We supply spraying contractors and farm co-ops, and we repair what we sell. They want a six-rotor battery aircraft that sprays crops and travels in a van with its operator.

1. Carry 20 litres of liquid (20 kg). Ready to fly with batteries but no liquid, weigh no more than 25 kg.
2. Spray at least 4 l/min at 3 bar. Hold a full-load hover for at least 6 minutes on one charge.
3. Draw no more than 6,400 W in that hover. Our customers' chargers are for 44.4 V lithium packs.
4. Open for flight, fit within a circle of 2.8 m. Packed, fit within a circle of 1.3 m and a height of 0.8 m. One person does this by hand, without tools and without loose parts.
5. No single battery fault may stop it from hovering with a full load. If one rotor stops, there must be enough lift left to land.
6. It sprays about 10 degrees nose down. No more than 0.2 litre may stay in the tank when the pump runs dry.
7. Refilling and changing batteries must not need any cover to come off.
8. It works in spray, fertiliser and dust, and is rinsed with water every day.
9. Crashes are normal. A broken arm or blade must come off and be replaced with hand tools, without gluing.
10. We expect to take 500 a year. The aim is a build cost of 4,000 dollars, batteries included. Processes and suppliers are open.

## Design

**What has to be lifted**

1. **Design weight.** At the brief's limits the aircraft takes off at 25 + 20 = 45 kg, or 441 N. That is 74 N a rotor in hover. If one rotor stops, its opposite must throttle back, so four rotors carry the weight at 110 N each. I set full thrust at 130 N.

2. **Rotor size.** Six 762 mm rotors stand 860 mm from the centre. Neighbouring axes are also 860 mm apart, which leaves 98 mm between discs. The ideal hover power is 441 N x 8.1 m/s = 3.6 kW. At about 59 % overall efficiency that is 6.1 kW. Rotors of 600 mm would need 6.1 x 762/600 = 7.7 kW, which breaks the power limit.

3. **Direct drive.** A 120 rpm/V outrunner gives 0.08 N m/A. Full thrust takes 57 A, or 4.6 N m, against a 6.3 N m peak. Hover takes 4.6 x 74/130 = 2.6 N m against 2.7 rated, so there is little thermal margin at 45 kg, and the windings' temperature in that hover must be measured before release. No gearbox is needed. The shaft runs in two 6901 bearings. A circlip under the lower one takes the thrust, and torque goes from bell to hub without passing through the shaft.

**Getting 2.5 m of aircraft into a van**

4. **Where the arms fold.** Each outer arm swings 120 degrees sideways. It would meet the next arm's line as far from its hinge as the hinge is from the centre. With the hinge at 400 mm, the outer part is 526 mm long and strikes that arm. At 524 mm it is 402 mm long and stops short. The blades are folded inward along the arms first, and their tips set the packed circle.

5. **The lock.** A ribbed sleeve on a 47 x 4 square thread bridges the hinge and draws its faces shut. It slides back along the outer half and stays on the arm, and an O-ring's drag holds it in place while it is open. Full thrust bends the fold with 130 N x 336 mm = 44 N m, and hover with 25. A hand torque of 5 N m gives roughly 0.5 kN of pull, which resists about 11 N m over a 22 mm lever. So clamping alone doesn't keep the faces shut. The sleeve's thread, lip and bore carry the rest. The faces therefore part at one edge even in hover. This stays open: the strength and fatigue of thread, lip and bore have to be worked out at 44 N m, and their wear tested. A joint that works in flight can also loosen the sleeve and let the arm fold. A safe lock is therefore missed until the sleeve has a hand-released catch against turning. Each sleeve comes tight at its own angle, and a catch in its 12 flutes could let it back by up to 30 degrees. That is 4 x 30/360 = 0.33 mm, enough to free the faces. Finer steps, the catch's spring and its place on the hinge have to be worked out.

6. **Arms that can be replaced.** The inner arm is a hollow PA6-GF30 moulding. Crush ribs take up its play in an aluminium socket, and a cross bolt and a top screw hold it without glue. At the hinge's edge it bears 55 N m / 2,570 mm³ = 21 MPa. The plugged 8 mm hole on top, 398 mm out, is worse: 60 N m / 3,440 mm³ = 17.5 MPa, which the hole roughly trebles to 52. The fatigue strength of damp nylon there, and of the tube at its 18 mm lead hole, has yet to be checked against these loads. The outer arm is a 40 x 2 mm phenolic laminate tube, clamped at both ends. Carbon fibre would be stronger for its weight, but the cost aim favours the laminate.

**Blades that fold yet pull 2.5 kN**

7. **Blade root.** A 0.07 kg blade with its centre near 170 mm pulls about 2.5 kN at 4,400 rpm. A 3 mm aluminium tang is moulded into its root. It turns on a steel bush held in the hub plate below and the clamp above. The M6 bolt tightens on the bush's end, so it can't pinch the blade. A disc spring sets the friction.

**Liquid, weight and batteries in one stack**

8. **Tank.** It hangs under the body between two rails. Liquid and packs press down with 450 N at full thrust. Screws in the plastic would carry that badly, so four hollow ledges rest on aluminium shelves and the screws only keep the tank there. The floor falls 2.5 degrees forward to a sump, since the aircraft sprays nose down. The filler stands ahead of the canopy.

9. **Two packs.** One large pack would be simpler, but its failure would end the flight. Two 44.4 V, 11 Ah packs lie on the tank, and lift over a low lip to slide out to the rear. Each has its own plugs, a 175 A fuse and an ideal diode on the distribution board. The hover takes 6,100/44.4 = 137 A, which one pack can give. Full thrust takes about 335 A, so on one pack the pilot must land gently or the fuse blows. The aircraft would then fall, so a diode that stops conducting tells the flight controller, which caps the total below 175 A, at the cost of climb.

10. **Spray.** Eight outlets of 0.59 l/min at 3 bar make 4.7 l/min, within the pump's 5. They hang under the two side arms and the two rear ones, behind the nose camera. A full tank lasts 4.3 minutes.

**Keeping spray out**

11. The speed controllers are potted, and the distribution board is varnished. A sponge seal and notch trims close the body, rubber boots cover the lead holes in the arms, and the belly cover has a drain. The motors stay open, because vanes in the bell pump cooling air through the stator. That air can carry spray.

**Making 500 a year**

- **Die casting, A380:** motor mount, cradle, bell and rail tees. Each serves at least four places, which spreads its tool. The pod halves part along their widest line and have draft.
- **Injection moulding:** inner arms, blades, rod holders and leg sockets in PA6-GF30; canopy in ABS.
- **Rotational moulding:** the HDPE tank. It comes out hollow in one piece from a cheap tool.
- **Extrusion, then machining:** arm sockets, inner hinges, sleeves, tube clamps and hanger caps. The profile gives the lugs and flutes.
- **Routing, sawing, laser cutting and bending:** laminate plates and tubes, hub plates, landing loops and rails.
- **Turning:** hinge knuckles and motor bases in 6061-T6, which are then milled; shafts and blade bushes in stainless 303.
- **Bought:** stators, magnet rings, bearings, controllers, ideal diodes, avionics, packs, straps, pump, flow meter, nozzles and fittings.

**Assembly and service**

1. Bolt the inner arms into their sockets, and these to the bottom plate. Add the belly cover, board, fuses and top plate.
2. Pin each hinge, screw on its sleeve, then press on and pin the barrel that the sleeve slides on.
3. Clamp on the tubes, draw in the harnesses with slack at the folds, and fit boots and pods.
4. Fit the avionics, leg sockets and landing loops.
5. Fit out the tank with its rails, and clamp these to the legs.
6. Add drop rods, nozzles, arm straps, hoses, packs and canopy. Fit the blades last, matched to each rotor's sense.

The main leads run in plus and minus pairs up the rear legs, so that their fields largely cancel at the compass. Each arm carries two power wires and a signal lead inside it, with a plug at each end.

**Check against the brief**

- **Payload, 20 kg:** lift is met, 6 x 130 = 780 N against 441. The arms' strength isn't shown until the fatigue sums at their holes and folds are done. The tank's brim volume is to be tested.
- **Mass, 25 kg:** to be tested. I specify 25 kg, since 22 would be at least 2 too low: I estimate 24 to 26 kg with cables and hoses, so the first one must be weighed. Anything over 25 kg must come out. Taking 1 kg from the packs' 5 kg would leave 7.7 x 4/5 = 6.2 minutes of hover, too close to 6 on these estimates, so hover must be measured before they shrink.
- **Spray, 4 l/min at 3 bar:** not shown. The tips pass 4.7, but the pump's flow must be confirmed at 3 bar plus the hoses' loss.
- **Hover, 6 minutes:** 977 Wh x 0.8 / 6.1 kW gives 7.7 minutes; to be tested.
- **Power, 6,400 W:** estimated at 6,100; to be tested.
- **Charger voltage, 44.4 V:** met.
- **Open circle, 2.8 m:** met, 2.48 m.
- **Packed size:** met, about 1.16 m across and 705 mm high.
- **Folding by hand, no loose parts:** met. The hinge alone would let a folded arm swing in a moving van. So a hook-and-loop strap stays on each tube, and ties it to the inner arm across a gap of about 115 mm. In flight it is wound round the tube.
- **One battery out:** to be tested, with a dead pack and with a shorted one. The other one's 137 A rises to 6,100/39.6 = 154 A when it is down to 3.3 V a cell, which leaves little for control below 175 A. Without diodes a shorted pack would pull the supply down, and the sound pack's fuse would carry the short and the hover, and blow first. Each pack's ideal diode keeps current out of it, so the sound one's fuse carries only the hover's 154 A, under its 175; its derating for heat and duration has to be worked out. The diodes add cost and heat: at 0.4 milliohm the working one gives off 154² x 0.0004 = 9.5 W in the closed body, which is to be tested. The speed controllers are set not to brake the rotors by feeding current back, since it would drive the supply past their 60 V.
- **One rotor out:** lift is met, 4 x 130 = 520 N against 441. Control is to be tested.
- **Residue, 0.2 litre:** estimated under 0.1; to be tested.
- **Refilling and battery change:** met.
- **Spray, dust and rinsing:** to be tested, the open motors first. The model specifies no coating for their steel, no seals for their bearings and phase plugs, and no sealed plugs for the pump and packs; these must be added.
- **Repair by hand tools:** met for inner arm, tube and blade. A damaged hinge is changed as a unit.
- **Volume, 500 a year:** the processes suit it.
- **Cost, 4,000 dollars:** not costed; the parts list has to be priced before release. Laminate instead of carbon, the rotationally moulded tank, shared castings and bought stators and controllers serve it.

The blades' 4.4 mm necks also need a spin test before flight.

The model that follows doesn't have the sleeve's catch. It must be in before we release the aircraft. Any change to the packs' size waits for the weighing and the hover test.

design.py (build123d, millimetres) builds the pieces and their assembly, and ends with product, the parts list, where each made piece names the folder of its shop programs. Its other words: bodies: what moves as one, the first standing still; joins: how the copies of a body hold; joints: a tree, each at 0 in the pose drawn; stops: copies that meet at the end of a range; cables: drawn only; order: each copy with the way it comes from, and how far; show: about six seconds of the product at work; carries: the load of its use; yearly: how many are made in a year; spec: the ratings, loads, sizes and flows of such a product; drives: what moves each axis; tools: tool points with their payload; balances: it walks, flies, swims or balances. Part 1 of 4:

FILE: design.py
"""Six-rotor folding crop sprayer, 20 litres. The nose points to -x; along an arm, x runs outward and z up."""
import functools
import math

from build123d import *


# ---------------------------------------------------------------- layout
ROTOR_R, ARM_Z = 860, 570
ARMS = [30, 90, 150, 210, 270, 330]
LEG_ARMS, SPRAY_ARMS = [0, 2, 3, 5], [0, 1, 4, 5]
SENSE = [1, -1, 1, -1, 1, -1]  # 1: anticlockwise from above
PROP_ANGLES = [118, 176, 57, 109, 173, 54]
M3_PIN, M3_FIT, M3_CLEAR, M4_CLEAR, M4_LOOSE = 3.1, 3.2, 3.4, 4.5, 5
M3_WASHER, M4_WASHER = (7, 0.5), (9, 0.8)  # captive on their screws, ISO 10644
M4_WIDE_WASHER, M6_WIDE_WASHER = (12, 4.3, 1.6), (18, 6.4, 1.6)  # DIN 7349 and ISO 7093

# ---------------------------------------------------------------- centre body
SOCKET_IN, SOCKET_OUT, SOCKET_W, SOCKET_H, SOCKET_CORNER = 158, 237, 54, 56, 3
SOCKET_BORE_W, SOCKET_BORE_H, SOCKET_BORE_CORNER = 48.5, 45.3, 5
SOCKET_SCREWS = [(r, y) for r in (165, 193) for y in (-18, 18)]
LEG_R, LEG_SCREW_X, LEG_SCREW_Y = 222, 9, 18
LEG_SCREWS = [(LEG_R + x, y) for x in (-LEG_SCREW_X, LEG_SCREW_X) for y in (-LEG_SCREW_Y, LEG_SCREW_Y)]
CROSS_BOLT_R, SPACER_D, SOCKET_WINDOW = 179, 7, (34, 24, 7.5)  # the cross bolt clamps on a spacer through the arm
RECESS_R, RECESS_L, RECESS_W, RECESS_DEEP = 224, 32, 11, 1.5
PLATE_T, PLATE_CORNER = 3, 5
BOTTOM_Z, TOP_Z = ARM_Z - SOCKET_H / 2 - PLATE_T, ARM_Z + SOCKET_H / 2
PLATE_ARM, BOTTOM_ARM, BOTTOM_SIDE, TOP_SIDE, BOTTOM_HOLE, TOP_HOLE = 200, 205, 198, 180, 96, 92
SEAL_T, SEAL_LIP = 3.8, (4, 3)  # a sponge angle on the bottom plate's edge, which the canopy squeezes by 30 %
PLATE_WINDOW_R, PLATE_WINDOW = 138, (72, 36)
BOARD_POSTS = [(60 * math.cos(math.radians(a + 30)), 60 * math.sin(math.radians(a + 30))) for a in ARMS]
BOARD_FLAT, BOARD_T, POST_H = 66, 2, 12
BOARD_Z = BOTTOM_Z + PLATE_T + POST_H
PLUS_PADS, MINUS_PADS = [(18, -12.5), (-6, 12.5)], [(-6, -12.5), (18, 12.5)]  # a pair for each pack, crosswise so that their fields cancel
PUMP_PADS, MODULE_PADS, LAMP_PADS, SIGNAL_PADS = (-24, 0), (38, 0), (-40, -12), (-30, 26)
MAIN_PAD_HOLE, XT60_HOLE, XT60_PINS = 6, 2.7, [(BOARD_FLAT - 7.65, y) for y in (-3.6, 3.6)]  # XT60PW, its shoulder on the edge
DIODES, DIODE = [(20, -33), (-8, 33)], (28, 24, 8)  # one beside each plus pad keeps current out of a shorted pack
BELLY_D, BELLY_CUP_D, BELLY_DEEP, BELLY_WALL, BELLY_DRAIN = 140, 96, 18, 1.5, (33, 0)
GLANDS = {16: PLUS_PADS + MINUS_PADS, 12: [PUMP_PADS]}  # by thread
FUSE_X, FUSE_Y, FUSE_L, FUSE_W, FUSE_H, FUSE_EAR_Y, FUSE_EAR_T = 106, 80, 76, 22, 16, 16, 2  # a fuse for each pack, under the bottom plate
FUSE_SCREWS = [(FUSE_X, side * FUSE_Y + y) for side in (-1, 1) for y in (-FUSE_EAR_Y, FUSE_EAR_Y)]
TRAY_L, TRAY_W, TRAY_T, TRAY_POST_H = 210, 130, 2, 15
TRAY_POSTS = [(x, y) for x in (-95, 95) for y in (-55, 55)]
TRAY_SLOT_Y, TRAY_SLOT = 46, (110, 14)
TRAY_Z = TOP_Z + PLATE_T + TRAY_POST_H

# ---------------------------------------------------------------- canopy
CANOPY_WALL, CANOPY_DRAFT = 2, 3
RIM_Z, SHOULDER_Z, DECK_Z = 533, 604, 622
RIM_SIDE, RIM_ARM, DECK_SIDE, DECK_ARM = 203, 210, 174, 197  # from the centre to the faces between the arms, and over them
HUMP = [(62, 705, 196), (114, 661, 166), (125, 640, 130), (184, 623.5, 24)]  # y, crown height, half length on the deck
NOTCH_W, NOTCH_TOP, NOTCH_CORNER, NOTCH_DRAFT, TRIM, TRIM_SQUEEZE = 60, 601.5, 6, 1, 2.2, 0.3
CANOPY_SCREWS, CANOPY_SCREW_Z = [60, 180, 300], 558
BRACKET_T, BRACKET_W, BRACKET_FOOT, BRACKET_H, BRACKET_BEND = 1.5, 30, 26, 25, 1.5
BRACKET_SCREWS = [(183, -9), (183, 9)]
NOSE_Z, NOSE_W, NOSE_H, NOSE_L, NOSE_WALL = 583, 104, 34, 28, 2
LAMP_Y, LAMP_D, LENS_D, NOSE_SCREW_Y, NOSE_LEAD_D = 35, 22, 14, 18, 10

# ---------------------------------------------------------------- arms
TUBE_D, TUBE_WALL, TUBE_END = 40, 2, 905  # the tube comes ground outside, 40 h9
ROOT_W, ROOT_H, ROOT_CORNER, TAPER_FROM, TAPER_TO, NECK_D = 48, 44.8, 5.5, 240, 378, 42
ARM_BEAD, ARM_LEAD_IN, ARM_LEAN = 1, 0.6, 0.35  # the bead stops on the socket's mouth
ARM_ROOT_WALL, ARM_CORE_DRAFT = 2.2, 0.55
CRUSH_RIB_Y, CRUSH_RIB_W, CRUSH_RIB_H = 15, 2, 0.25  # two ribs above and two below take up the root's play in its socket
ARM_HOLE_R, ARM_HOLE_D = 398, 8
FOLD_R, FOLD = 524, 120
HINGE_D, PILOT_D, TRACK_D, CLAMP_BORE, LEAD_BORE = 47, 44.9, 43, 40.05, 22
INNER_L, INNER_SEAT, INNER_RELIEF_D, OUTER_L, OUTER_SEAT, KNUCKLE_L = 88, 42, 38, 96, 60, 19.5
PIN_Y, PIN_D, PIN_L, PIN_PLAY, KNUCKLE_R, FORK_W, TONGUE_W = -16, 5, 24, 0.2, 6.5, 13, 12.8  # the play lets the faces shut before the pin bears
FORK_SAW, SPOT_D, TONGUE_ROOT_R = 50, 7, 3.5
THREAD_FROM, THREAD_TO, THREAD_PITCH, THREAD_RELIEF, THREAD_GROOVE, THREAD_PLAY = -34, -19, 4, 6, 2.15, 0.15  # square thread 47 x 4
CONE_FROM, CONE_TO, LIP_BORE, TAKE_UP = 10, 12, 43.2, 1  # the sleeve's lip bears on the outer half's cone and draws the halves shut
LUG_L, LUG_H, LUG_OUT, LUG_SCREW_Y, LUG_SCREW_X = 20, 12, 30, 26, (5.5, 14.5)  # from the open end
SLIT_W, SLIT_L, SLIT_SAW = 1.5, {"inner": 30, "outer": 20}, 40
# The sleeve goes onto the outer barrel before the knuckle is pressed in and pinned; their seam lies under the sleeve's lip
STUB_PRESS, STUB_BORE, STUB_BORE_FROM, STUB_PIN_X, STUB_PIN_D, STUB_PIN_L, STUB_PIN_SUNK = 0.08, 33, 16, 24, 3, 6, 0.2
INNER_TOP_SCREW, OUTER_TOP_SCREW, TOP_SPOT_Z, TOP_BOSS_D = -56, 82, 23.2, 6
SLEEVE_FROM, SLEEVE_TO, SLEEVE_D, SLEEVE_END_D, SLEEVE_BORE, SLEEVE_ENDS = -40, 17, 54, 51, 45, (4, 9)
SLEEVE_BACK, FLUTES, FLUTE_W, FLUTE_DEEP = OUTER_L - LUG_L - SLEEVE_TO, 12, 4, 1.3
FRICTION_RING_X, FRICTION_RING, FRICTION_GROOVE_W = 15, (42.5, 1.5), 2  # an O-ring in the lip drags on the track and holds an open sleeve in place; it can't stop a tight one from working loose in flight
LEAD_HOLE_R, LEAD_HOLE_D = 704, 18  # under the boot
BOOT_FROM, BOOT_L, BOOT_BORE, BOOT_WALL = 690, 64, 38.4, 2  # stretched 4 % onto the tube
BOOT_HUMP = [(-3, 23, 32, 7), (16, 23, 31.5, 6.5), (40, 20.5, 30.2, 4), (BOOT_L, 20.5, 30.2, 4)]  # x, width, height and corner of the hump over the leads and their plug
HUMP_END_ROUND, HUMP_FLARE, HUMP_ROOM_FLARE, BOOT_RING, BOOT_PLUG_X = 4.5, 16, 5, 4, 44
TIE_R, BAND_R, HOSE_D, SUCTION_D = 386, [628, 628, 680, 628, 628, 628], 8, 12
CLIP_R, CLIP_W, CLIP_T = 635, 9, 1.2
ARM_STRAP_R, ARM_STRAP_W, ARM_STRAP_T = 665, 20, 4.5  # wound round the tube for flight; it ties the folded tube to the inner arm

# ---------------------------------------------------------------- pods
POD_W, POD_H, POD_SPLIT, POD_END = 64, 46, 0.3, TUBE_END - ROTOR_R  # an oval hull, parted along its widest line into halves that clamp the tube
POD_TAPER = [(-56, 52), (-42, 58.7), (-28, 62.7), (-14, POD_W)]  # x and width, where the hull runs in toward the tube
POD_TAIL, POD_NOSE, POD_NOSE_ROUND, POD_RAKE = -55, 66, 8, {1: 8, -1: 30}  # the nose leans back above the parting, and sweeps under below it
POD_WALL, POD_RIB, POD_DRAFT, CORE_DRAFT = 1.6, 3, 1.5, 3
MOUNT_X, MOUNT_W, MOUNT_CORNER, MOUNT_TOP, MOUNT_FLANGE = (-42, 44), 58.6, 6, 38, 4
MOUNT_SEAT_L, MOUNT_POCKET_CORNER, CHANNEL_CORNER = 42.4, 3, 0.8  # each cheek is cored from below under the motor's seat, and from above at its ends
SIDE_HOLE_X, SIDE_HOLE_D, SIDE_HOLE_Z = 30, 5, 26.5  # they drain the cheeks
POD_PEG_D, POD_PEG_TIP = 4, 18.5  # it enters a hole in the tube, and keeps the rotor upright
POD_BOLT_X, POD_BOLT_Y, BOLT_SEAT_Z, BOLT_SEAT_D, POD_BOSS_W, POD_BOLT_DEEP = 28, 25, -6, 7.6, {1: 8, -1: 11}, 14
POD_BOLTS = [(x, y) for x in (-POD_BOLT_X, POD_BOLT_X) for y in (-POD_BOLT_Y, POD_BOLT_Y)]
MOTOR_SCREWS = [(x, y) for x in (-14, 14) for y in (-23, 23)]
MOTOR_DOWELS, DOWEL_D, DOWEL_L, DOWEL_OUT = [(0, -25), (0, 25)], 3, 8, 3.5
ROD_X, CRADLE_BOTTOM, FLANGE_SCREWS = 28, -23.5, [(x, y) for x in (-13, 13) for y in (-13, 13)]
SCREW_BOSS_D, SCREW_BOSS_TOP = 6.5, -17.6
HOLDER_SCREWS = [(ROD_X + x, y) for x, y in FLANGE_SCREWS]
ESC_FROM, ESC_TO, ESC_W, ESC_Z, ESC_H = -86, 68, 34, 23.5, 14
ESC_STEP_X, ESC_STEP_Z = -46, 33  # its leads leave at this step, under the motor
LEAD_ARCH = [(-102, 24.1), (-76, 46), (-53, 35.2), (ESC_STEP_X, 35.2)]  # x and z of the leads' corners, from the boot over the controller's nose

# ---------------------------------------------------------------- motors, from the mount's top
BASE_D, BASE_FLAT, BASE_T, BASE_NECK_D, BASE_H, BASE_SHOULDER_D, BASE_RELIEF_D = 66, 23.5, 6, 46, 29, 21.5, 30
BEARING_BORE, BEARING_D, BEARING_W, BEARING_Z = 12, 24, 6, (3, 23)  # 6901
STATOR_D, STATOR_BORE, STATOR_Z, STATOR_H, SLOTS = 80, 40, 10, 17, 24
RING_D, RING_Z, RING_H, AIR_GAP, POLES = 90, 9, 19, 0.5, 28
BOND_GAP, BEARING_PRESS = 0.05, 0.01  # retaining compound under stator and magnet ring, M7 bearing seats with shoulders
RACE_D, WAVE_FITTED, SPACER_PLAY = 15.8, 1, 0.1  # a wave washer preloads the inner rings against the circlip
PHASE_PLUG, PHASE_PINS, PHASE_PIN_D, PHASE_PIN_L = (9, 22), [(-28, y) for y in (-7, 0, 7)], 4, 7  # the stator plugs straight into the controller
BELL_D, SKIRT_Z, RIM_EDGE_Z, CROWN_Z, BELL_TOP, BELL_WALL, BELL_PAD_D, BELL_PAD_T = 114, 4, 30, 34, 40, 1.8, 32, 6.5
VENTS, VENT_ARC, VENT_R, SEAM_Z, SEAM_W, SEAM_DEEP = 10, 28, (52, 54.4), 8, 0.7, 0.3
VANE_T, VANE_Z, RING_PAD_W, RING_PAD_T, BELL_STOCK = 1.2, 31, 8, 2, 0.5  # a vane between each two vents pumps air up through the stator
HUB_PCD, HUB_T, HUB_STAR_D, HUB_POINTS, HUB_W, HUB_PILOT, HUB_POCKET_D, HUB_POCKET = 23, 6, 52, 10, 22, 15, 41, 2.5
BLADE_BOLT_R, WASHER_D, CLAMP_T, CLAMP_W, CLAMP_SLOT = 43, 20, 3, 16, (21, 22, 7)
# The blade turns on a flanged steel bush, pressed through the hub plate and piloted in the clamp. The bolt is tightened on its end to 7 N m
BUSH_D, BUSH_PRESS, BUSH_PLAY, BUSH_FLANGE, WASHER_T, UPPER_WASHER_T = 10, 0.04, 0.05, (13, 1.5), 1, 0.5
DISC_D, DISC_BORE, DISC_T, DISC_FITTED = 20, 10.2, 0.5, 0.85  # DIN 2093 C20, 1.15 high when free: 140 to 250 N over the stack's scatter
POST_D, POST_PILOT_D, CLIP_GROOVE_D, CLIP_GROOVE_W, SHAFT_FOOT, SHAFT_PRESS = 8, 6, 11.5, 1.1, 0.4, 0.04
SHAFT_BORE, SHAFT_BORE_TOP = 8, 29
PROP_R, BLADE_ROOT_T, BLADE_ROOT_W, BLADE_ROOT_L, BLADE_HOLE, BLADE_EDGE = 381, 9, 28, 26, BUSH_D + 0.2, 1
TANG_T, TANG_COVER, TANG_KEY_D, TANG_KEYS, TANG_PIN_D, TANG_PINS = 3, 2.5, 3.5, [(11.5, -5.5), (11.5, 5.5), (18, 0)], 2.5, [(7.5, -3), (7.5, 3)]
# From the bolt: x, leading edge, trailing edge, twist, thickness, camber
BLADE_NECK = [(6, 12, -12, 0, 4.4, 0), (23, 14, -19, 6, 4.4, 0.3), (40, 17, -30.5, 13, 4.4, 1.2), (57, 19, -42, 17, 4.2, 2.2)]
BLADE_SPAN = [BLADE_NECK[-1], (113, 20, -40, 13, 4.2, 2.4), (169, 19.5, -35, 10, 3.8, 2.2), (225, 18, -29, 8, 3.2, 1.8),
              (281, 16.5, -21, 6.5, 2.6, 1.3), (PROP_R - BLADE_BOLT_R, 14, -11, 5.5, 1.8, 0.7)]
BLADE_Z = BELL_TOP + HUB_T + WASHER_T + BLADE_ROOT_T / 2
CLAMP_Z = BLADE_Z + BLADE_ROOT_T / 2 + UPPER_WASHER_T + DISC_FITTED
BLADE_FOLD = (-110, 150)  # until the blade meets the hub plate or the clamp

# ---------------------------------------------------------------- nozzles
ROD_D, ROD_WALL, ROD_TOP, ROD_END = 20, 1.5, -1.3, -152  # along the rod, from the cradle's pad
ROD_LEAN, ROD_TURN = 7, {0: -90, 1: 0, 4: 0, 5: 90}  # the holder fits four ways: the middle rods lean outward, the rear ones toward the tail
ROD_HOLE_Z, ROD_HOLE_D, ROD_HOLE_SLOPE = -122, 11, 55  # the hose's way into the rod, where it crosses the axis
HOLDER_L, HOLDER_FLANGE, HOLDER_D, HOLDER_BORE, HOLDER_MOUTH = 78, (33, 33, 3.5), (26, 24), 20.25, 21.5
NOZZLE_COLLAR_Z, NOZZLE_FORK_Z, NOZZLE_SPLAY, NOZZLE_BRANCH, NOZZLE_BORE = -38, -65, 38, 23, 5
NOZZLE_TURN = {0: 0, 1: -90, 4: 90, 5: 0}  # the anti-drip valves look aft
UNION_AT, UNION_SLOPE, UNION_L = (817, 0, -77), 27, 48

# ---------------------------------------------------------------- landing gear
LEG_D, LEG_WALL, LEG_BEND, KNEE_Z, FOOT_X, FOOT_Y = 20, 1.5, 55, 440, 361, 283
PAD_D, PAD_BORE, PAD_STRAIGHT, PAD_ARC = 39, 19.2, 146, 26  # each pad runs so many degrees into its bend
LEG_SOCKET_FLANGE, LEG_SOCKET_D, LEG_SOCKET_L, LEG_SOCKET_BORE, LEG_SOCKET_MOUTH, LEG_BOLT_Z, LEG_CHAMFER = (30, 50, 4), 28, 40, 20.25, 22.25, -24, 0.5
RAIL_D, RAIL_WALL, RAIL_BEND, RAIL_Z, TEE_Z, RAIL_STOP = 18, 1.5, 72, 242, 284, 12.5
TEE_WALL, TEE_W, TEE_L, TEE_GAP, TEE_LUG, TEE_LUG_X, TEE_BOLT_X, TEE_BOLT_SEAT = 2.6, 26, 38, 0.4, 6, -17, 21, 15
TEE_PEG_D, TEE_PEG_H = 3, 1.6  # it enters a hole in the leg, and sets the tank's height
HANGER_X, HANGER_L, HANGER_T, HANGER_BACK, HANGER_SCREW_X, HANGER_BOLT_Y, HANGER_HOLE = 81, 30, 3, 16, 9, 37, 7  # the wide hole under the washer takes up the moulding's scatter
HANGER_PLAN, HANGER_NOTCH = [(HANGER_L / 2, -HANGER_BACK - 1.5), (HANGER_L / 2, 6), (22, 31), (22, 41), (6, 46)], (13, 44, 4.5)
SHELF_Z, SHELF_T, SHELF_REACH, HANGER_SCREW_DEEP = -11, 4, 43, 10.5  # the cap's shelf reaches under the tank's ledge and bears the load
LEG_TOP = Vector(LEG_R * math.cos(math.radians(ARMS[0])), LEG_R * math.sin(math.radians(ARMS[0])), BOTTOM_Z)
KNEE, FOOT = Vector(LEG_TOP.X, LEG_TOP.Y, KNEE_Z), Vector(FOOT_X, FOOT_Y, PAD_D / 2)
LEG_WAY = (FOOT - KNEE).normalized()
TEE_AT = KNEE + LEG_WAY * ((TEE_Z - KNEE_Z) / LEG_WAY.Z)
RAIL_WAY = Vector(LEG_WAY.Z, 0, -LEG_WAY.X).normalized()
RAIL_Y = TEE_AT.Y

# ---------------------------------------------------------------- tank and supply
TANK_WALL, TANK_ROUND, TANK_CREASE, TANK_BOTTOM, TANK_BELT, TANK_DECK, TANK_NOSE_TOP = 3, 18, 3, 172, 244, 360, 392
TANK_HALF_W, TANK_REAR, TANK_FRONT = (118, 153, 134), (150, 186, 164), (-185, -205, -188)  # at the bottom, the belt and the deck
TANK_TIP, TANK_TIP_Z, TANK_TIP_HALF_W, TANK_NOSE_HALF_W, TANK_CHIN, TANK_RAMP = -368, 355, 52, 118, -198, (-208, -176)
LEDGE_Z, LEDGE_UNDER_Z, GROOVE_Y, GROOVE_W = RAIL_Z + RAIL_D / 2, RAIL_Z + SHELF_Z, 122, 46  # a second hollow runs down from under each ledge
FLOOR_FALL, SUMP_X, SUMP_D, SUMP_DEEP, SUMP_SLOPE = 2.5, -120, 80, 18, 35  # the floor falls forward to a sump, since the aircraft sprays nose down
FLOOR = Pos(0, 0, TANK_BOTTOM + 2) * Rot(0, -FLOOR_FALL, 0)
FILLER_X, FILLER_D, FILLER_TOP, FILLER_BORE, FILLER_CAP_D, FILLER_CAP_WALL, FILLER_CAP_H = -290, 100, 417, 84, 110.6, 2.5, 24
FILLER_PITCH, FILLER_RIDGE, FILLER_GROOVE, FILLER_PLAY, FILLER_RELIEF = 6, 2.5, 4, 0.7, (-10, -3)  # buttress thread 105 x 6
GASKET_T, GASKET_SQUEEZE, VENT_D = 4, 0.3, 6
OUTLET_D = 20
PUMP_X, PUMP_FEET, PUMP_AXIS = 78, [(x, y) for x in (-20, 20) for y in (-30, 30)], -32
METER_X, METER_FEET = -38, [(0, -20), (0, 20)]
PACK_L, PACK_W, PACK_H, PACK_Y, PACK_CAP = 226, 94, 64, 50, 16
BATTERY_PLATE_T, BATTERY_PLATE_X, BATTERY_TONGUE = 1.5, (-148, 108), (44, 98)
LIP_X, LIP_H, LIP_WIDTHS, LIP_BEND = PACK_L / 2 + 0.5, 10, {-1: 72, 1: 180}, 1.5  # a lip at each end keeps the packs in place
GRIP, GRIP_Y = (200, 10, 1), 38  # two rubber strips under each pack
LOOP_Y, LOOP_SCREW_X, STRAP_W, STRAP_T = 106, 30, 38, 1.5
PLATE_TOP = TANK_DECK + BATTERY_PLATE_T
PACK_Z = PLATE_TOP + GRIP[2]
INSERT_D, INSERT_L, INSERT_PIN_D, INSERT_HOLE_L = 5, 8, 4.4, 10  # heat-set M4, in blind bosses that pins form and a drill sizes
LEDGE_INSERTS = [(x, side * (RAIL_Y - HANGER_BOLT_Y), LEDGE_Z) for x in (-HANGER_X, HANGER_X) for side in (-1, 1)]
DECK_INSERTS = [(x, y, TANK_DECK) for y in (-LOOP_Y, LOOP_Y) for x in (-LOOP_SCREW_X, LOOP_SCREW_X)]
FLOOR_INSERTS = [(at + x, y) for at, feet in ((PUMP_X, PUMP_FEET), (METER_X, METER_FEET)) for x, y in feet]
HOSE_TEES = {4: (218, -64, 45), 5: (262, -52, 0), 0: (262, -52, 0)}  # under these arms: radius, drop, tilt

CUT, KEEP = Mode.SUBTRACT, Mode.INTERSECT
UP, DOWN = (Align.CENTER, Align.CENTER, Align.MIN), (Align.CENTER, Align.CENTER, Align.MAX)


def tan(degrees):
    return math.tan(math.radians(degrees))


def polar(r, degrees):
    return r * math.cos(math.radians(degrees)), r * math.sin(math.radians(degrees))


def rod(d, start, end, mode=Mode.ADD):
    """A round boss, or with CUT a hole, between two points of the part in hand."""
    way = Vector(end) - Vector(start)
    add(Solid.make_cylinder(d / 2, way.length, Plane(start, z_dir=way)), mode=mode)


def holes(d, spots, z0, z1):
    """Upright holes in the part in hand."""
    with Locations(*[(x, y, z0) for x, y in spots]):
        Cylinder(d / 2, z1 - z0, align=UP, mode=CUT)


def lead_in(bore, mouth, z):
    """A countersink where an upright bore opens downward, in the part in hand."""
    with Locations((0, 0, z)):
        Cone(mouth / 2, bore / 2, (mouth - bore) / 2, align=UP, mode=CUT)


def outline(points, plane=Plane.XY, corner=0):
    """A sketch through the points, with rounded corners."""
    clockwise = sum(a[0] * b[1] - a[1] * b[0] for a, b in zip(points, points[1:] + points[:1])) < 0
    with BuildSketch() as flat:
        Polygon(*(points[::-1] if clockwise else points), align=None)
        if corner:
            fillet(flat.vertices(), corner)
    return plane * flat.sketch


def block(xs, ys, z0, z1, corner, draft, mode=Mode.ADD):
    """A rounded box in the part in hand, which narrows from z0 to z1 by the draft."""
    (x0, x1), (y0, y1) = xs, ys
    extrude(outline([(x0, y0), (x1, y0), (x1, y1), (x0, y1)], Plane.XY.offset(z0), corner), z1 - z0, taper=draft, mode=mode)


def turned(profile, axis=Axis.Z, mode=Mode.ADD):
    """Revolves a profile of (radius, length) points in the part in hand."""
    section = outline(profile, Plane.XZ) if axis == Axis.Z else outline([(x, r) for r, x in profile])
    revolve(section, axis, mode=mode)


def helix(section, pitch, turns):
    """A right-handed thread about z, turn by turn: the (radius, z) section lies in the plane y = 0 where it starts."""
    r, z = section[0]
    one = Solid.sweep(outline(section, Plane.XZ).face(), Edge.make_helix(pitch, pitch, r, (0, 0, z)), is_frenet=True)
    return [Pos(0, 0, k * pitch) * one for k in range(turns)]


def both_sides(half):
    """A half outline and its mirror image across the second axis."""
    return half + [(-u, v) for u, v in reversed(half) if u]


def twelve_sided(reaches):
    """Corners of a figure whose faces look to 0, 30, 60 ... degrees, at these distances from the centre."""
    corners = []
    for k, reach in enumerate(reaches):
        along = (reaches[(k + 1) % 12] - reach * math.cos(math.radians(30))) / math.sin(math.radians(30))
        corners.append(tuple(Vector(reach, along).rotate(Axis.Z, 30 * k))[:2])
    return corners


def round_the_body(spots, angles=ARMS):
    return [tuple(Vector(x, y).rotate(Axis.Z, a))[:2] for a in angles for x, y in spots]


# ================================================================ centre body
def canopy_face(angle, z, inset=0):
    """The plane of the skirt's face that looks to this angle, with its origin at height z: x across, y up, z out."""
    reach = (RIM_ARM if angle % 60 else RIM_SIDE) - (z - RIM_Z) * tan(CANOPY_DRAFT) - inset
    return Rot(0, 0, angle) * Plane((reach, 0, z), x_dir=(0, 1, 0), z_dir=(1, 0, tan(CANOPY_DRAFT))).location


@functools.cache
def canopy_body(wall=0, below=0):
    """The canopy as a solid, or with a wall the room under it."""
    def ring(z, side=None, arm=None):
        lean = (z - RIM_Z) * tan(CANOPY_DRAFT) + wall
        ends = RIM_SIDE - lean
        return outline(twelve_sided([ends, arm or RIM_ARM - lean, side or ends, arm or RIM_ARM - lean, side or ends, arm or RIM_ARM - lean] * 2), Plane.XY.offset(z))

    deck, side, arm = DECK_Z - wall, DECK_SIDE - 0.3 * wall, DECK_ARM - 0.6 * wall
    ribs = []
    for (y, crown, half), (in_y, in_z) in zip(HUMP, [(0.37, 1), (0.8, 0.65), (0.7, 0.85), (0.1, 1)]):
        y, crown, half = y - in_y * wall, crown - in_z * wall, half - 0.4 * wall
        ribs += [Face(Wire([Edge.make_three_point_arc((-half, s * y, deck), (0, s * y, crown), (half, s * y, deck)), Edge.make_line((half, s * y, deck), (-half, s * y, deck))])) for s in (-1, 1)]
    with BuildPart() as hump:
        loft(sorted(ribs, key=lambda rib: rib.center().Y), ruled=True)
        loft([ring(deck, side, arm), ring(deck + 100, side - 8, arm - 8)], mode=KEEP)
    with BuildPart() as body:
        loft([ring(RIM_Z - below), ring(SHOULDER_Z - 0.5 * wall), ring(deck, side, arm)], ruled=True)
        add(hump.part)
    return body.part


def notch_outline(grow=0):
    """A notch for an arm, with its top at the origin; it widens downward for the mould."""
    half, deep = NOTCH_W / 2 + grow, 100
    return outline(both_sides([(half + deep * tan(NOTCH_DRAFT), -deep), (half, grow)]), corner=NOTCH_CORNER + grow)


def canopy_shell():
    with BuildPart() as p:
        add(canopy_body())
        add(canopy_body(CANOPY_WALL, 1), mode=CUT)
        for angle in ARMS:
            extrude(Rot(0, 0, angle) * Pos(0, 0, NOTCH_TOP) * (Plane.YZ.offset(PLATE_ARM - 2) * notch_outline()), 20, dir=(*polar(1, angle), 0), mode=CUT)
    return p.part


def make_canopy():
    with BuildPart() as p:
        add(canopy_shell())
        for face, d in canopy_holes():
            with Locations(face):
                Cylinder(d / 2, 4 * CANOPY_WALL, mode=CUT)
    return p.part


def canopy_holes():
    nose = canopy_face(180, NOSE_Z)
    return [(canopy_face(a, CANOPY_SCREW_Z), M3_CLEAR) for a in CANOPY_SCREWS] + [(nose * Pos(y, 0), M3_CLEAR) for y in (-NOSE_SCREW_Y, NOSE_SCREW_Y)] + [(nose * Pos(y, 0), NOSE_LEAD_D) for y in (-LAMP_Y, 0, LAMP_Y)]


def make_notch_trim():
    """Rubber U-channel round a notch, whose lip presses on the arm's socket; its origin is the top of the notch on the canopy's outer face."""
    high = NOTCH_TOP - BOTTOM_Z - PLATE_T
    with BuildPart() as p:
        extrude(Pos(0, 0, 2.5) * notch_outline(TRIM), CANOPY_WALL + 4, dir=(0, 0, -1))
        with BuildSketch():
            with Locations((0, TOP_Z - NOTCH_TOP - TRIM_SQUEEZE)):
                RectangleRounded(SOCKET_W - 2 * TRIM_SQUEEZE, 2 * SOCKET_H, SOCKET_CORNER, align=(Align.CENTER, Align.MAX))
        extrude(amount=10, both=True, mode=CUT)
        with BuildSketch():
            Rectangle(100, 200)
            add(Pos(0, -0.2) * notch_outline(), mode=CUT)
        extrude(amount=-CANOPY_WALL, mode=CUT)
        split(bisect_by=Plane((0, -high, 0), z_dir=(0, 1, 0)))
    return p.part


BRACKET_HEEL = RIM_SIDE - CANOPY_WALL - (BOTTOM_Z + PLATE_T - RIM_Z) * tan(CANOPY_DRAFT)
BRACKET_NUT = (CANOPY_SCREW_Z - BOTTOM_Z - PLATE_T) / math.cos(math.radians(CANOPY_DRAFT)) - CANOPY_WALL * tan(CANOPY_DRAFT)
CLINCH_HOLE = 4.2


def make_canopy_bracket():
    """Its origin is the heel, where the bottom plate's top meets the canopy's inner face."""
    flange = Plane((0, 0, 0), x_dir=(0, 1, 0), z_dir=(1, 0, tan(CANOPY_DRAFT)))
    with BuildPart() as p:
        with BuildSketch(Plane.XZ) as section:
            tip = Vector(*polar(BRACKET_H, 90 + CANOPY_DRAFT))
            corner = (-BRACKET_T / tan((90 - CANOPY_DRAFT) / 2), BRACKET_T)
            Polygon((-BRACKET_FOOT, 0), (0, 0), tip, tip - Vector(*polar(BRACKET_T, CANOPY_DRAFT)), corner, (-BRACKET_FOOT, BRACKET_T), align=None)
            fillet(section.vertices().sort_by_distance(corner)[0], BRACKET_BEND)
            fillet(section.vertices().sort_by_distance((0, 0))[0], BRACKET_BEND + BRACKET_T)
        extrude(amount=BRACKET_W / 2, both=True)
        holes(M3_CLEAR, [(x - BRACKET_HEEL, y) for x, y in BRACKET_SCREWS], 0, BRACKET_T)
        with Locations(flange.location * Pos(0, BRACKET_NUT)):
            Cylinder(CLINCH_HOLE / 2, 4 * BRACKET_T, mode=CUT)
    return p.part


def plate_windows():
    with BuildSketch() as windows:
        with PolarLocations(PLATE_WINDOW_R, 6):
            SlotOverall(*PLATE_WINDOW, rotation=90)
    return windows.sketch


def make_bottom_plate():
    with BuildPart() as p:
        with BuildSketch() as plan:
            Polygon(*twelve_sided([BOTTOM_SIDE, BOTTOM_ARM] * 6), align=None)
            for k in LEG_ARMS:
                with Locations(Rot(0, 0, ARMS[k])):
                    Rectangle(SOCKET_OUT, SOCKET_W, align=(Align.MIN, Align.CENTER))
            fillet(plan.vertices(), PLATE_CORNER - 1)
            Circle(BOTTOM_HOLE / 2, mode=CUT)
        extrude(amount=PLATE_T)
        holes(M3_FIT, round_the_body(SOCKET_SCREWS), 0, PLATE_T)
        holes(M3_CLEAR, round_the_body(BRACKET_SCREWS, CANOPY_SCREWS) + BOARD_POSTS + FUSE_SCREWS, 0, PLATE_T)
        holes(M4_CLEAR, round_the_body(LEG_SCREWS, [ARMS[k] for k in LEG_ARMS]), 0, PLATE_T)
    return p.part


def make_rim_seal():
    """It runs along the bottom plate's edge from one socket to the next, and its lip sticks under the plate."""
    def rim(out):
        return outline(twelve_sided([BOTTOM_SIDE + out, BOTTOM_ARM + out] * 6))

    wide, deep = SEAL_LIP
    with BuildPart() as p:
        extrude(rim(SEAL_T), PLATE_T, dir=(0, 0, 1))
        extrude(rim(SEAL_T), deep, dir=(0, 0, -1))
        extrude(rim(0), PLATE_T, dir=(0, 0, 1), mode=CUT)
        extrude(rim(-wide), deep, dir=(0, 0, -1), mode=CUT)
        for side in (-1, 1):
            split(bisect_by=Plane((0, 0, 0), z_dir=polar(1, -side * (90 - ARMS[0]))).offset(SOCKET_W / 2 + 1))
    return p.part


def make_top_plate():
    with BuildPart() as p:
        with BuildSketch() as plan:
            Polygon(*round_the_body([(PLATE_ARM, -SOCKET_W / 2), (PLATE_ARM, SOCKET_W / 2), *round_the_body([(TOP_SIDE, -40), (TOP_SIDE, 40)], [30])]), align=None)
            Polygon(*twelve_sided([TOP_HOLE] * 12), align=None, mode=CUT)
            fillet(plan.vertices(), PLATE_CORNER)
            add(plate_windows(), mode=CUT)
        extrude(amount=PLATE_T)
        holes(M3_FIT, round_the_body(SOCKET_SCREWS) + TRAY_POSTS, 0, PLATE_T)
    return p.part


def make_avionics_tray():
    with BuildPart() as p:
        with BuildSketch():
            RectangleRounded(TRAY_L, TRAY_W, 10)
            with Locations((0, -TRAY_SLOT_Y), (0, TRAY_SLOT_Y)):
                SlotOverall(*TRAY_SLOT, mode=CUT)
        extrude(amount=TRAY_T)
        holes(M3_CLEAR, TRAY_POSTS, 0, TRAY_T)
    return p.part


def belly_body(wall=0, rim=BELLY_D / 2, below=0):
    """The belly cover, cup upward, as a solid; or with a wall the room in it."""
    r, flange, top = BELLY_CUP_D / 2 - wall, BELLY_WALL - wall, BELLY_DEEP - wall
    with BuildPart() as p:
        with BuildSketch(Plane.XZ) as section:
            foot, crown = (r + 0.2 * wall, flange), (r + 0.2 * wall - (top - flange) * tan(20), top)
            Polygon((0, -below), (rim, -below), (rim, flange), foot, crown, (0, top), align=None)
            fillet(section.vertices().sort_by_distance(crown)[0], 6 - wall)
            fillet(section.vertices().sort_by_distance(foot)[0], 3 + wall)
        revolve(axis=Axis.Z)
    return p.part


def make_belly_cover():
    with BuildPart() as p:
        add(belly_body())
        add(belly_body(BELLY_WALL, BELLY_D, 1), mode=CUT)
        holes(M3_CLEAR, [*BOARD_POSTS, BELLY_DRAIN], -1, BELLY_DEEP + 1)
        for d, spots in GLANDS.items():
            holes(d + 0.4, spots, 0, BELLY_DEEP + 1)
    return p.part


def make_power_board():
    with BuildPart() as p:
        with BuildSketch():
            RegularPolygon(BOARD_FLAT, 6, major_radius=False)
        extrude(amount=BOARD_T)
        holes(3.2, BOARD_POSTS, 0, BOARD_T)
        holes(MAIN_PAD_HOLE, PLUS_PADS + MINUS_PADS, 0, BOARD_T)
        holes(XT60_HOLE, round_the_body(XT60_PINS), 0, BOARD_T)
    return p.part


NOSE_SCREWS = [(-NOSE_SCREW_Y, 0), (NOSE_SCREW_Y, 0)]


def nose_case_room():
    deep = NOSE_L - NOSE_WALL
    with BuildPart() as p:
        with BuildSketch():
            SlotOverall(NOSE_W - 2 * NOSE_WALL, NOSE_H - 2 * NOSE_WALL)
        extrude(amount=deep, taper=1.5)
        for x, y in NOSE_SCREWS:  # a boss for each screw, tied to the walls by a rib
            with Locations((x, y)):
                Cone(2.7, 3.1, deep, align=UP, mode=CUT)
            loft([outline([(x + u, v) for u, v in both_sides([(half, -NOSE_H), (half, NOSE_H)])], Plane.XY.offset(z)) for half, z in ((0.5, 0), (0.8, deep))], mode=CUT)
        for x, y in NOSE_SCREWS:
            with Locations((x, y)):
                Cone(1.2, 1.1, 9, align=UP)
    return p.part


def make_nose_case():
    """Its back lies on the canopy, and z points ahead."""
    with BuildPart() as p:
        with BuildSketch():
            SlotOverall(NOSE_W, NOSE_H)
        extrude(amount=NOSE_L, taper=1.5)
        fillet(p.edges().group_by(Axis.Z)[-1], 2)
        add(nose_case_room(), mode=CUT)
        holes(LAMP_D + 0.4, [(-LAMP_Y, 0), (LAMP_Y, 0)], NOSE_L - NOSE_WALL, NOSE_L)
        holes(LENS_D + 0.4, [(0, 0)], NOSE_L - NOSE_WALL, NOSE_L)
    return p.part


# ================================================================ arms
def socket_section():
    with BuildSketch(Plane.YZ) as section:
        RectangleRounded(SOCKET_W, SOCKET_H, SOCKET_CORNER)
        RectangleRounded(SOCKET_BORE_W, SOCKET_BORE_H, SOCKET_BORE_CORNER, mode=CUT)
    return section.sketch


def socket_window():
    with BuildSketch() as window:
        with Locations((CROSS_BOLT_R - SOCKET_IN, 0)):
            RectangleRounded(*SOCKET_WINDOW)
    return window.sketch


def make_arm_socket():
    """Its origin is the middle of its inner end."""
    top = SOCKET_H / 2
    with BuildPart() as p:
        extrude(socket_section(), SOCKET_OUT - SOCKET_IN)
        with BuildSketch(Plane.XY.offset(top)):
            with Locations((RECESS_R - SOCKET_IN, 0)):
                SlotOverall(RECESS_L, RECESS_W, rotation=90)
        extrude(amount=-RECESS_DEEP, mode=CUT)
        extrude(socket_window(), top, both=True, mode=CUT)
        holes(3, [(r - SOCKET_IN, y) for r, y in SOCKET_SCREWS], -top, top)
        holes(4, [(r - SOCKET_IN, y) for r, y in LEG_SCREWS], -top, 0)
        holes(4, [(RECESS_R - SOCKET_IN, 0)], 0, top)
        rod(M4_CLEAR, (CROSS_BOLT_R - SOCKET_IN, -SOCKET_W, 0), (CROSS_BOLT_R - SOCKET_IN, SOCKET_W, 0), CUT)
    return p.part


def arm_section(r, w, h, corner=None, lean=0):
    """The inner arm's outline at r: a rounded box whose sides lean in from the middle, or a circle of as many edges."""
    x = r - SOCKET_IN
    if corner:
        side, top = w / 2 - lean, h / 2
        quarter = [(w / 2, 0), None, (side, top - corner), (side - corner * (1 - 0.5 ** 0.5), top - corner * (1 - 0.5 ** 0.5)), (side - corner, top)]
    else:
        quarter = [polar(w / 2, a) for a in (0, 4, 8, 45, 82)]
    half = quarter + [None if corner else (0, h / 2)] + [q and (-q[0], q[1]) for q in quarter[::-1]]
    points = half + [q and (q[0], -q[1]) for q in half[-2::-1]]
    edges = []
    for a, mid, b in zip(points[::2], points[1::2], points[2::2]):
        edges.append(Edge.make_three_point_arc((x, *a), (x, *mid), (x, *b)) if mid else Edge.make_line((x, *a), (x, *b)))
    return Face(Wire(edges))


ARM_NECK_END = FOLD_R - INNER_L
ARM_END = ARM_NECK_END + INNER_SEAT - 0.5
INNER_ARM_HOLES = [(RECESS_R, M4_CLEAR), (ARM_HOLE_R, ARM_HOLE_D), (FOLD_R + INNER_TOP_SCREW, M3_PIN)]
SPIGOT = [(d / 2, r - SOCKET_IN) for d, r in ((TUBE_D - 1, ARM_END), (TUBE_D, ARM_END - 0.5), (TUBE_D, ARM_NECK_END + 0.1), (TUBE_D + 0.8, ARM_NECK_END - 0.3), (NECK_D, ARM_NECK_END - 0.3))]


def root_section(r, grow=0):
    return arm_section(r, ROOT_W + 2 * grow, ROOT_H + 2 * grow, ROOT_CORNER + grow, ARM_LEAN)


def inner_arm_room(past=0):
    """What the core leaves in the inner arm; it draws out at the root."""
    def wall(r):
        return ARM_ROOT_WALL + (r - SOCKET_IN) * tan(ARM_CORE_DRAFT)

    with BuildPart() as p:
        loft([*[root_section(r, -wall(r)) for r in (SOCKET_IN - past, TAPER_FROM)],
              *[arm_section(r, ROOT_H - 2 * wall(r), ROOT_H - 2 * wall(r)) for r in (TAPER_TO, ARM_END + past)]], ruled=True)
    return p.part


def inner_arm_body():
    """A lead-in at the root, the crush ribs, the bead that stops it in its socket, the taper, and the spigot for the hinge."""
    stations = [(SOCKET_IN, -ARM_LEAD_IN), (SOCKET_IN + 2 * ARM_LEAD_IN, 0), (SOCKET_OUT, 0)]
    length, top = SOCKET_OUT - SOCKET_IN, ROOT_H / 2
    rib = [(3, top - 0.5), (9, top + CRUSH_RIB_H), (length + 1, top + CRUSH_RIB_H), (length + 1, top - 0.5)]
    with BuildPart() as p:
        loft([root_section(*station) for station in stations], ruled=True)
        loft([root_section(SOCKET_OUT, ARM_BEAD), root_section(TAPER_FROM - ARM_BEAD, ARM_BEAD), root_section(TAPER_FROM), arm_section(TAPER_TO, NECK_D, NECK_D)], ruled=True)
        turned([(0, SPIGOT[0][1]), *SPIGOT, (NECK_D / 2, TAPER_TO - SOCKET_IN), (0, TAPER_TO - SOCKET_IN)], Axis.X)
        for y in (-CRUSH_RIB_Y, CRUSH_RIB_Y):
            for side in (-1, 1):
                extrude(outline([(x, side * z) for x, z in rib], Plane.XZ.offset(y)), CRUSH_RIB_W / 2, both=True)
    return p.part


def make_inner_arm():
    with BuildPart() as p:
        add(inner_arm_body())
        add(inner_arm_room(1), mode=CUT)
        for r, d in INNER_ARM_HOLES:
            holes(d, [(r - SOCKET_IN, 0)], 0, ROOT_H)
        rod(SPACER_D + 0.1, (CROSS_BOLT_R - SOCKET_IN, -ROOT_W, 0), (CROSS_BOLT_R - SOCKET_IN, ROOT_W, 0), CUT)
    return p.part


def lugged_section(d, bore, pad=0):
    """An extrusion with the rib that becomes a clamp's lug, and a narrow one on top up to this height."""
    with BuildSketch(Plane.YZ) as section:
        Circle(d / 2)
        RectangleRounded(LUG_OUT, LUG_H, 1, align=(Align.MIN, Align.CENTER))
        if pad:
            Rectangle(TOP_BOSS_D + 0.6, pad, align=(Align.CENTER, Align.MIN))
        Circle(bore / 2, mode=CUT)
    return section.sketch


def hinge_section():
    return lugged_section(HINGE_D, LEAD_BORE)


def lug_screws(end):
    return [(end - math.copysign(x, end), LUG_SCREW_Y) for x in LUG_SCREW_X]


SLIT_SAW_Y = TUBE_D / 2 - 3 + SLIT_SAW / 2


def clamp_slit(end, length):
    """A saw cut into the part in hand, from its open end."""
    with BuildSketch() as slit:
        with Locations((end, SLIT_SAW_Y)):
            SlotCenterToCenter(2 * length, SLIT_SAW)
    extrude(slit.sketch, SLIT_W / 2, both=True, mode=CUT)


def clamp_holes(end, top_screw):
    """For the two screws that shut the slit, and the one that locates the tube."""
    holes(M3_CLEAR, lug_screws(end), 0, LUG_H)
    holes(3, lug_screws(end), -LUG_H, 0)
    holes(3, [(top_screw, 0)], 0, HINGE_D)


R_HINGE, R_PILOT, R_TRACK, R_CLAMP, R_LEAD = HINGE_D / 2, PILOT_D / 2, TRACK_D / 2, CLAMP_BORE / 2, LEAD_BORE / 2
INNER_OUTSIDE = [(R_PILOT - 0.5, 0), (R_PILOT, -0.5), (R_PILOT, THREAD_TO), (R_HINGE, THREAD_TO), (R_HINGE, THREAD_FROM),
                 (R_PILOT, THREAD_FROM), (R_PILOT, THREAD_FROM - THREAD_RELIEF), (R_HINGE, THREAD_FROM - THREAD_RELIEF), (R_HINGE, LUG_L - INNER_L)]
INNER_INSIDE = [(R_CLAMP + 0.5, -INNER_L), (R_CLAMP, 0.5 - INNER_L), (R_CLAMP, INNER_SEAT - INNER_L), (INNER_RELIEF_D / 2, INNER_SEAT - INNER_L),
                (INNER_RELIEF_D / 2, -KNUCKLE_L), (R_LEAD, -KNUCKLE_L)]
STUB_END, R_STUB = OUTER_L - OUTER_SEAT, (CLAMP_BORE + STUB_PRESS) / 2
OUTER_OUTSIDE = [(R_STUB - 0.4, STUB_END), (R_STUB, STUB_END - 1.5), (R_STUB, CONE_TO), (R_TRACK, CONE_TO), (R_PILOT, CONE_FROM), (R_PILOT, -2 * KNUCKLE_R)]
OUTER_INSIDE = [(STUB_BORE / 2, STUB_END), (STUB_BORE / 2, STUB_BORE_FROM), (R_LEAD, STUB_BORE_FROM)]
BARREL_TRACK = [(R_TRACK - 0.3, CONE_TO), (R_TRACK, CONE_TO + 1), (R_TRACK, OUTER_L - LUG_L)]  # with a lead-in for the sleeve's O-ring
BARREL_INSIDE = [(R_CLAMP + 0.3, CONE_TO), (R_CLAMP, CONE_TO + 0.5), (R_CLAMP, OUTER_L - 0.4), (R_CLAMP + 0.4, OUTER_L)]
PIN_AT = (-KNUCKLE_R, PIN_Y)
FORK_DEEP = round(KNUCKLE_R + (R_PILOT + PIN_Y) * tan(FOLD / 2), 1)  # the folded arm stops on the fork's floor
# Where each groove's wall toward the body starts, on the underside; the flanks bear when the sleeve is tight.
HINGE_GROOVE_X = THREAD_FROM - THREAD_RELIEF + 1
SLEEVE_GROOVE_X = HINGE_GROOVE_X + THREAD_GROOVE - 2 * THREAD_PITCH - 0.02


def square_thread(x, r0, r1, turns):
    """Cuts the groove of the sleeve's thread along X in the part in hand."""
    for turn in helix([(r0, x), (r1, x), (r1, x + THREAD_GROOVE), (r0, x + THREAD_GROOVE)], THREAD_PITCH, turns):
        add(Rot(0, 90, 0) * turn, mode=CUT)


def make_inner_hinge():
    """Its origin is the middle of the face that the outer half shuts on."""
    with BuildPart() as p:
        extrude(hinge_section(), -INNER_L)
        turned([*INNER_OUTSIDE, (HINGE_D, LUG_L - INNER_L), (HINGE_D, 0)], Axis.X, CUT)
        turned([*INNER_INSIDE, (0, -KNUCKLE_L), (0, -INNER_L)], Axis.X, CUT)
        square_thread(HINGE_GROOVE_X, SLEEVE_BORE / 2, R_HINGE + 0.5, 5)
        with BuildSketch():  # the fork's ears are rounded about the pin
            with Locations(PIN_AT):
                Rectangle(2 * KNUCKLE_R, 2 * KNUCKLE_R, align=(Align.MIN, Align.MAX))
                Circle(KNUCKLE_R, mode=CUT)
        extrude(amount=HINGE_D, both=True, mode=CUT)
        with BuildSketch():
            with Locations((FORK_SAW / 2 - FORK_DEEP, PIN_Y - 10)):
                SlotCenterToCenter(20, FORK_SAW, rotation=90)
        extrude(amount=FORK_W / 2, both=True, mode=CUT)
        holes(SPOT_D, [PIN_AT], PIN_L / 2, HINGE_D)
        holes(PIN_D - 0.02, [PIN_AT], -HINGE_D, HINGE_D)
        holes(SPOT_D, [(INNER_TOP_SCREW, 0)], TOP_SPOT_Z, HINGE_D)
        clamp_slit(-INNER_L, SLIT_L["inner"])
        clamp_holes(-INNER_L, INNER_TOP_SCREW)
    return p.part


MITRE_START = PIN_Y + KNUCKLE_R * tan(FOLD / 2 - 45)  # the mitre lets the outer half lie against the inner one when folded
MITRE_END = ((HINGE_D + MITRE_START) * tan(FOLD - 90), -HINGE_D)

def tongue_outline():
    """The tongue and the face beside it, seen from above."""
    root = PIN_Y + KNUCKLE_R - 0.5
    with BuildSketch() as plan:
        Polygon((0, HINGE_D), (0, root), (-2 * KNUCKLE_R + 0.5, root), (-2 * KNUCKLE_R + 0.5, PIN_Y - KNUCKLE_R - 0.5), (OUTER_L, PIN_Y - KNUCKLE_R - 0.5), (OUTER_L, HINGE_D), align=None)
        fillet(plan.vertices().group_by(Axis.X)[0], KNUCKLE_R - 0.5)
        fillet(plan.vertices().sort_by_distance((0, root))[0], TONGUE_ROOT_R)
    return plan.sketch


def make_outer_hinge():
    """The outer half's knuckle: tongue, pilot, the cone for the sleeve's lip, and a stub that the tube's end stops on."""
    with BuildPart() as p:
        turned([*OUTER_OUTSIDE, (R_LEAD, -2 * KNUCKLE_R), *OUTER_INSIDE[::-1]], Axis.X)
        with BuildSketch():
            Rectangle(4 * KNUCKLE_R, 2 * HINGE_D, align=(Align.MAX, Align.CENTER))
            add(tongue_outline(), mode=CUT)
        extrude(amount=HINGE_D, both=True, mode=CUT)
        for side in (-1, 1):
            cheek = outline([(0, HINGE_D), (0, MITRE_START), MITRE_END, (-HINGE_D, -HINGE_D), (-HINGE_D, HINGE_D)], Plane.XY.offset(side * TONGUE_W / 2))
            extrude(cheek, HINGE_D, dir=(0, 0, side), mode=CUT)
        holes(PIN_D + PIN_PLAY, [PIN_AT], -HINGE_D, HINGE_D)
        holes(STUB_PIN_D - 0.02, [(STUB_PIN_X, 0)], -HINGE_D, 0)
    return p.part


def make_tube_clamp():
    """The outer half's barrel. The sleeve slides on it as far as the lug, which shuts its slit end on the tube."""
    with BuildPart() as p:
        extrude(Pos(OUTER_L) * lugged_section(TRACK_D, LEAD_BORE, TOP_SPOT_Z), CONE_TO - OUTER_L)
        turned([*BARREL_TRACK, (HINGE_D, OUTER_L - LUG_L), (HINGE_D, CONE_TO)], Axis.X, CUT)
        turned([*BARREL_INSIDE, (0, OUTER_L), (0, CONE_TO)], Axis.X, CUT)
        with BuildSketch(Plane.XY.offset(R_TRACK)):  # of the top rib only a boss under the locating screw is left
            with Locations((OUTER_TOP_SCREW, 0)):
                Rectangle(2 * LUG_L, LUG_L)
                Circle(TOP_BOSS_D / 2, mode=CUT)
        extrude(amount=LUG_H, mode=CUT)
        holes(M3_PIN, [(STUB_PIN_X, 0)], -HINGE_D, 0)
        clamp_slit(OUTER_L, SLIT_L["outer"])
        clamp_holes(OUTER_L, OUTER_TOP_SCREW)
    return p.part


SLEEVE_STOCK_BORE = 41


def sleeve_section():
    with BuildSketch(Plane.YZ) as section:
        Circle(SLEEVE_D / 2)
        with PolarLocations(SLEEVE_D / 2 - FLUTE_DEEP + FLUTE_W / 2, FLUTES):
            Circle(FLUTE_W / 2, mode=CUT)
        Circle(SLEEVE_STOCK_BORE / 2, mode=CUT)
    return section.sketch


R_SLEEVE_END = SLEEVE_END_D / 2
SLEEVE_CONE = [(d / 2, CONE_FROM + (PILOT_D - d) / (PILOT_D - TRACK_D) * (CONE_TO - CONE_FROM)) for d in (SLEEVE_BORE, LIP_BORE)]
R_CREST, R_RELIEF = SLEEVE_BORE / 2 + THREAD_PLAY, R_HINGE + 2 * THREAD_PLAY
SLEEVE_INSIDE = [(R_RELIEF, SLEEVE_FROM), (R_RELIEF, SLEEVE_FROM + TAKE_UP), (R_CREST, SLEEVE_FROM + TAKE_UP + R_RELIEF - R_CREST), (R_CREST, THREAD_TO - THREAD_RELIEF), (R_RELIEF, THREAD_TO - THREAD_RELIEF),
                 (R_RELIEF, THREAD_TO + TAKE_UP), (SLEEVE_BORE / 2, THREAD_TO + TAKE_UP), *SLEEVE_CONE, (LIP_BORE / 2, SLEEVE_TO)]
SLEEVE_STEPS = [[(R_SLEEVE_END - 0.5, end), (R_SLEEVE_END, end + way * 0.5), (R_SLEEVE_END, end + way * (length - 1.5)), (SLEEVE_D / 2 + 0.5, end + way * (length + 0.5))]
                for end, way, length in ((SLEEVE_FROM, 1, SLEEVE_ENDS[0]), (SLEEVE_TO, -1, SLEEVE_ENDS[1]))]
FRICTION_GROOVE_D, FRICTION_GROOVE = FRICTION_RING[0] + 2 * FRICTION_RING[1], [FRICTION_RING_X + side * FRICTION_GROOVE_W / 2 for side in (-1, 1)]


def make_sleeve():
    with BuildPart() as p:
        extrude(Pos(SLEEVE_FROM) * sleeve_section(), SLEEVE_TO - SLEEVE_FROM)
        turned([*SLEEVE_INSIDE, (0, SLEEVE_TO), (0, SLEEVE_FROM)], Axis.X, CUT)
        square_thread(SLEEVE_GROOVE_X, SLEEVE_BORE / 2 - 0.5, R_HINGE + THREAD_PLAY, 5)
        rod(FRICTION_GROOVE_D, (FRICTION_GROOVE[0], 0, 0), (FRICTION_GROOVE[1], 0, 0), CUT)
        for step in SLEEVE_STEPS:
            turned([*step, (step[-1][0], step[0][1])], Axis.X, CUT)
    return p.part


TUBE_START = FOLD_R + STUB_END
TUBE_HOLES = [(FOLD_R + OUTER_TOP_SCREW, M3_PIN), (LEAD_HOLE_R, LEAD_HOLE_D), (ROTOR_R, POD_PEG_D + 0.1)]


def make_arm_tube():
    with BuildPart() as p:
        with BuildSketch(Plane.YZ):
            Circle(TUBE_D / 2)
            Circle(TUBE_D / 2 - TUBE_WALL, mode=CUT)
        extrude(amount=TUBE_END - TUBE_START)
        for r, d in TUBE_HOLES:
            holes(d, [(r - TUBE_START, 0)], 0, TUBE_D)
    return p.part


def egg(r, height, small, x=0):
    """The outline across X round a circle of radius r and a small one at that height."""
    lean = math.degrees(math.asin((r - small) / abs(height)))
    way = math.copysign(1, height)
    (y0, z0), (y1, z1) = polar(r, lean), polar(small, lean)
    low, high = [(x, s * y0, way * z0) for s in (-1, 1)], [(x, s * y1, height + way * z1) for s in (-1, 1)]
    return Face(Wire([Edge.make_three_point_arc(low[0], (x, 0, -way * r), low[1]), Edge.make_line(low[1], high[1]),
                      Edge.make_three_point_arc(high[1], (x, 0, height + way * small), high[0]), Edge.make_line(high[0], low[0])]))


def boot_hump(wall=0, past=0):
    """The hump as a solid, or with a wall the room in it. It is shut at its blunt inboard end, and open toward the pod."""
    def section(x, width, top, corner):
        half, foot = width / 2 - wall, TUBE_D / 10
        return outline(both_sides([(half + (top - wall - foot) * tan(HUMP_ROOM_FLARE if wall else HUMP_FLARE), foot), (half, top - wall)]), Plane.YZ.offset(x), corner - wall)

    (start, *first), *middle, (end, *last) = BOOT_HUMP
    with BuildPart() as p:
        loft([section(start + wall, *first), *[section(*row) for row in middle], section(end + past, *last)])
        if not wall:
            fillet(p.faces().sort_by(Axis.X)[0].edges(), HUMP_END_ROUND)
    return p.part


def boot_room():
    with BuildPart() as p:
        add(boot_hump(BOOT_WALL, 1))
        split(bisect_by=Plane.YZ.offset(BOOT_RING))
        rod(BOOT_BORE, (-BOOT_L / 4, 0, 0), (BOOT_L + 1, 0, 0))
    return p.part


def make_lead_boot():
    """A band round the tube, whose hump covers the leads' hole and grips their plug."""
    with BuildPart() as p:
        rod(BOOT_BORE + 2 * BOOT_WALL, (0, 0, 0), (BOOT_L, 0, 0))
        add(boot_hump())
        add(boot_room(), mode=CUT)
    return p.part


def make_hose_clip():
    """A ring round the tube, with an eye under it for the hose."""
    with BuildPart() as p:
        with BuildSketch(Plane.YZ):
            Circle(TUBE_D / 2 + CLIP_T)
            Rectangle(HOSE_D - 2, -BAND_HOSE_Z, align=(Align.CENTER, Align.MAX))
            Circle(TUBE_D / 2, mode=CUT)
            with Locations((0, BAND_HOSE_Z)):
                Circle(HOSE_D / 2 + CLIP_T)
                Circle(HOSE_D / 2, mode=CUT)
        extrude(amount=CLIP_W / 2, both=True)
    return p.part


def make_loop(d, hose_z, wide, thick, hose_d=HOSE_D):
    """A band or tie round a tube, and round the hose or cable that hangs under it."""
    with BuildPart() as p:
        if hose_z:
            extrude(egg(d / 2 + thick, hose_z, hose_d / 2 + thick), wide / 2, both=True)
            extrude(egg(d / 2, hose_z, hose_d / 2), wide, both=True, mode=CUT)
        else:
            turned([(d / 2, -wide / 2), (d / 2 + thick, -wide / 2), (d / 2 + thick, wide / 2), (d / 2, wide / 2)], Axis.X)
    return p.part
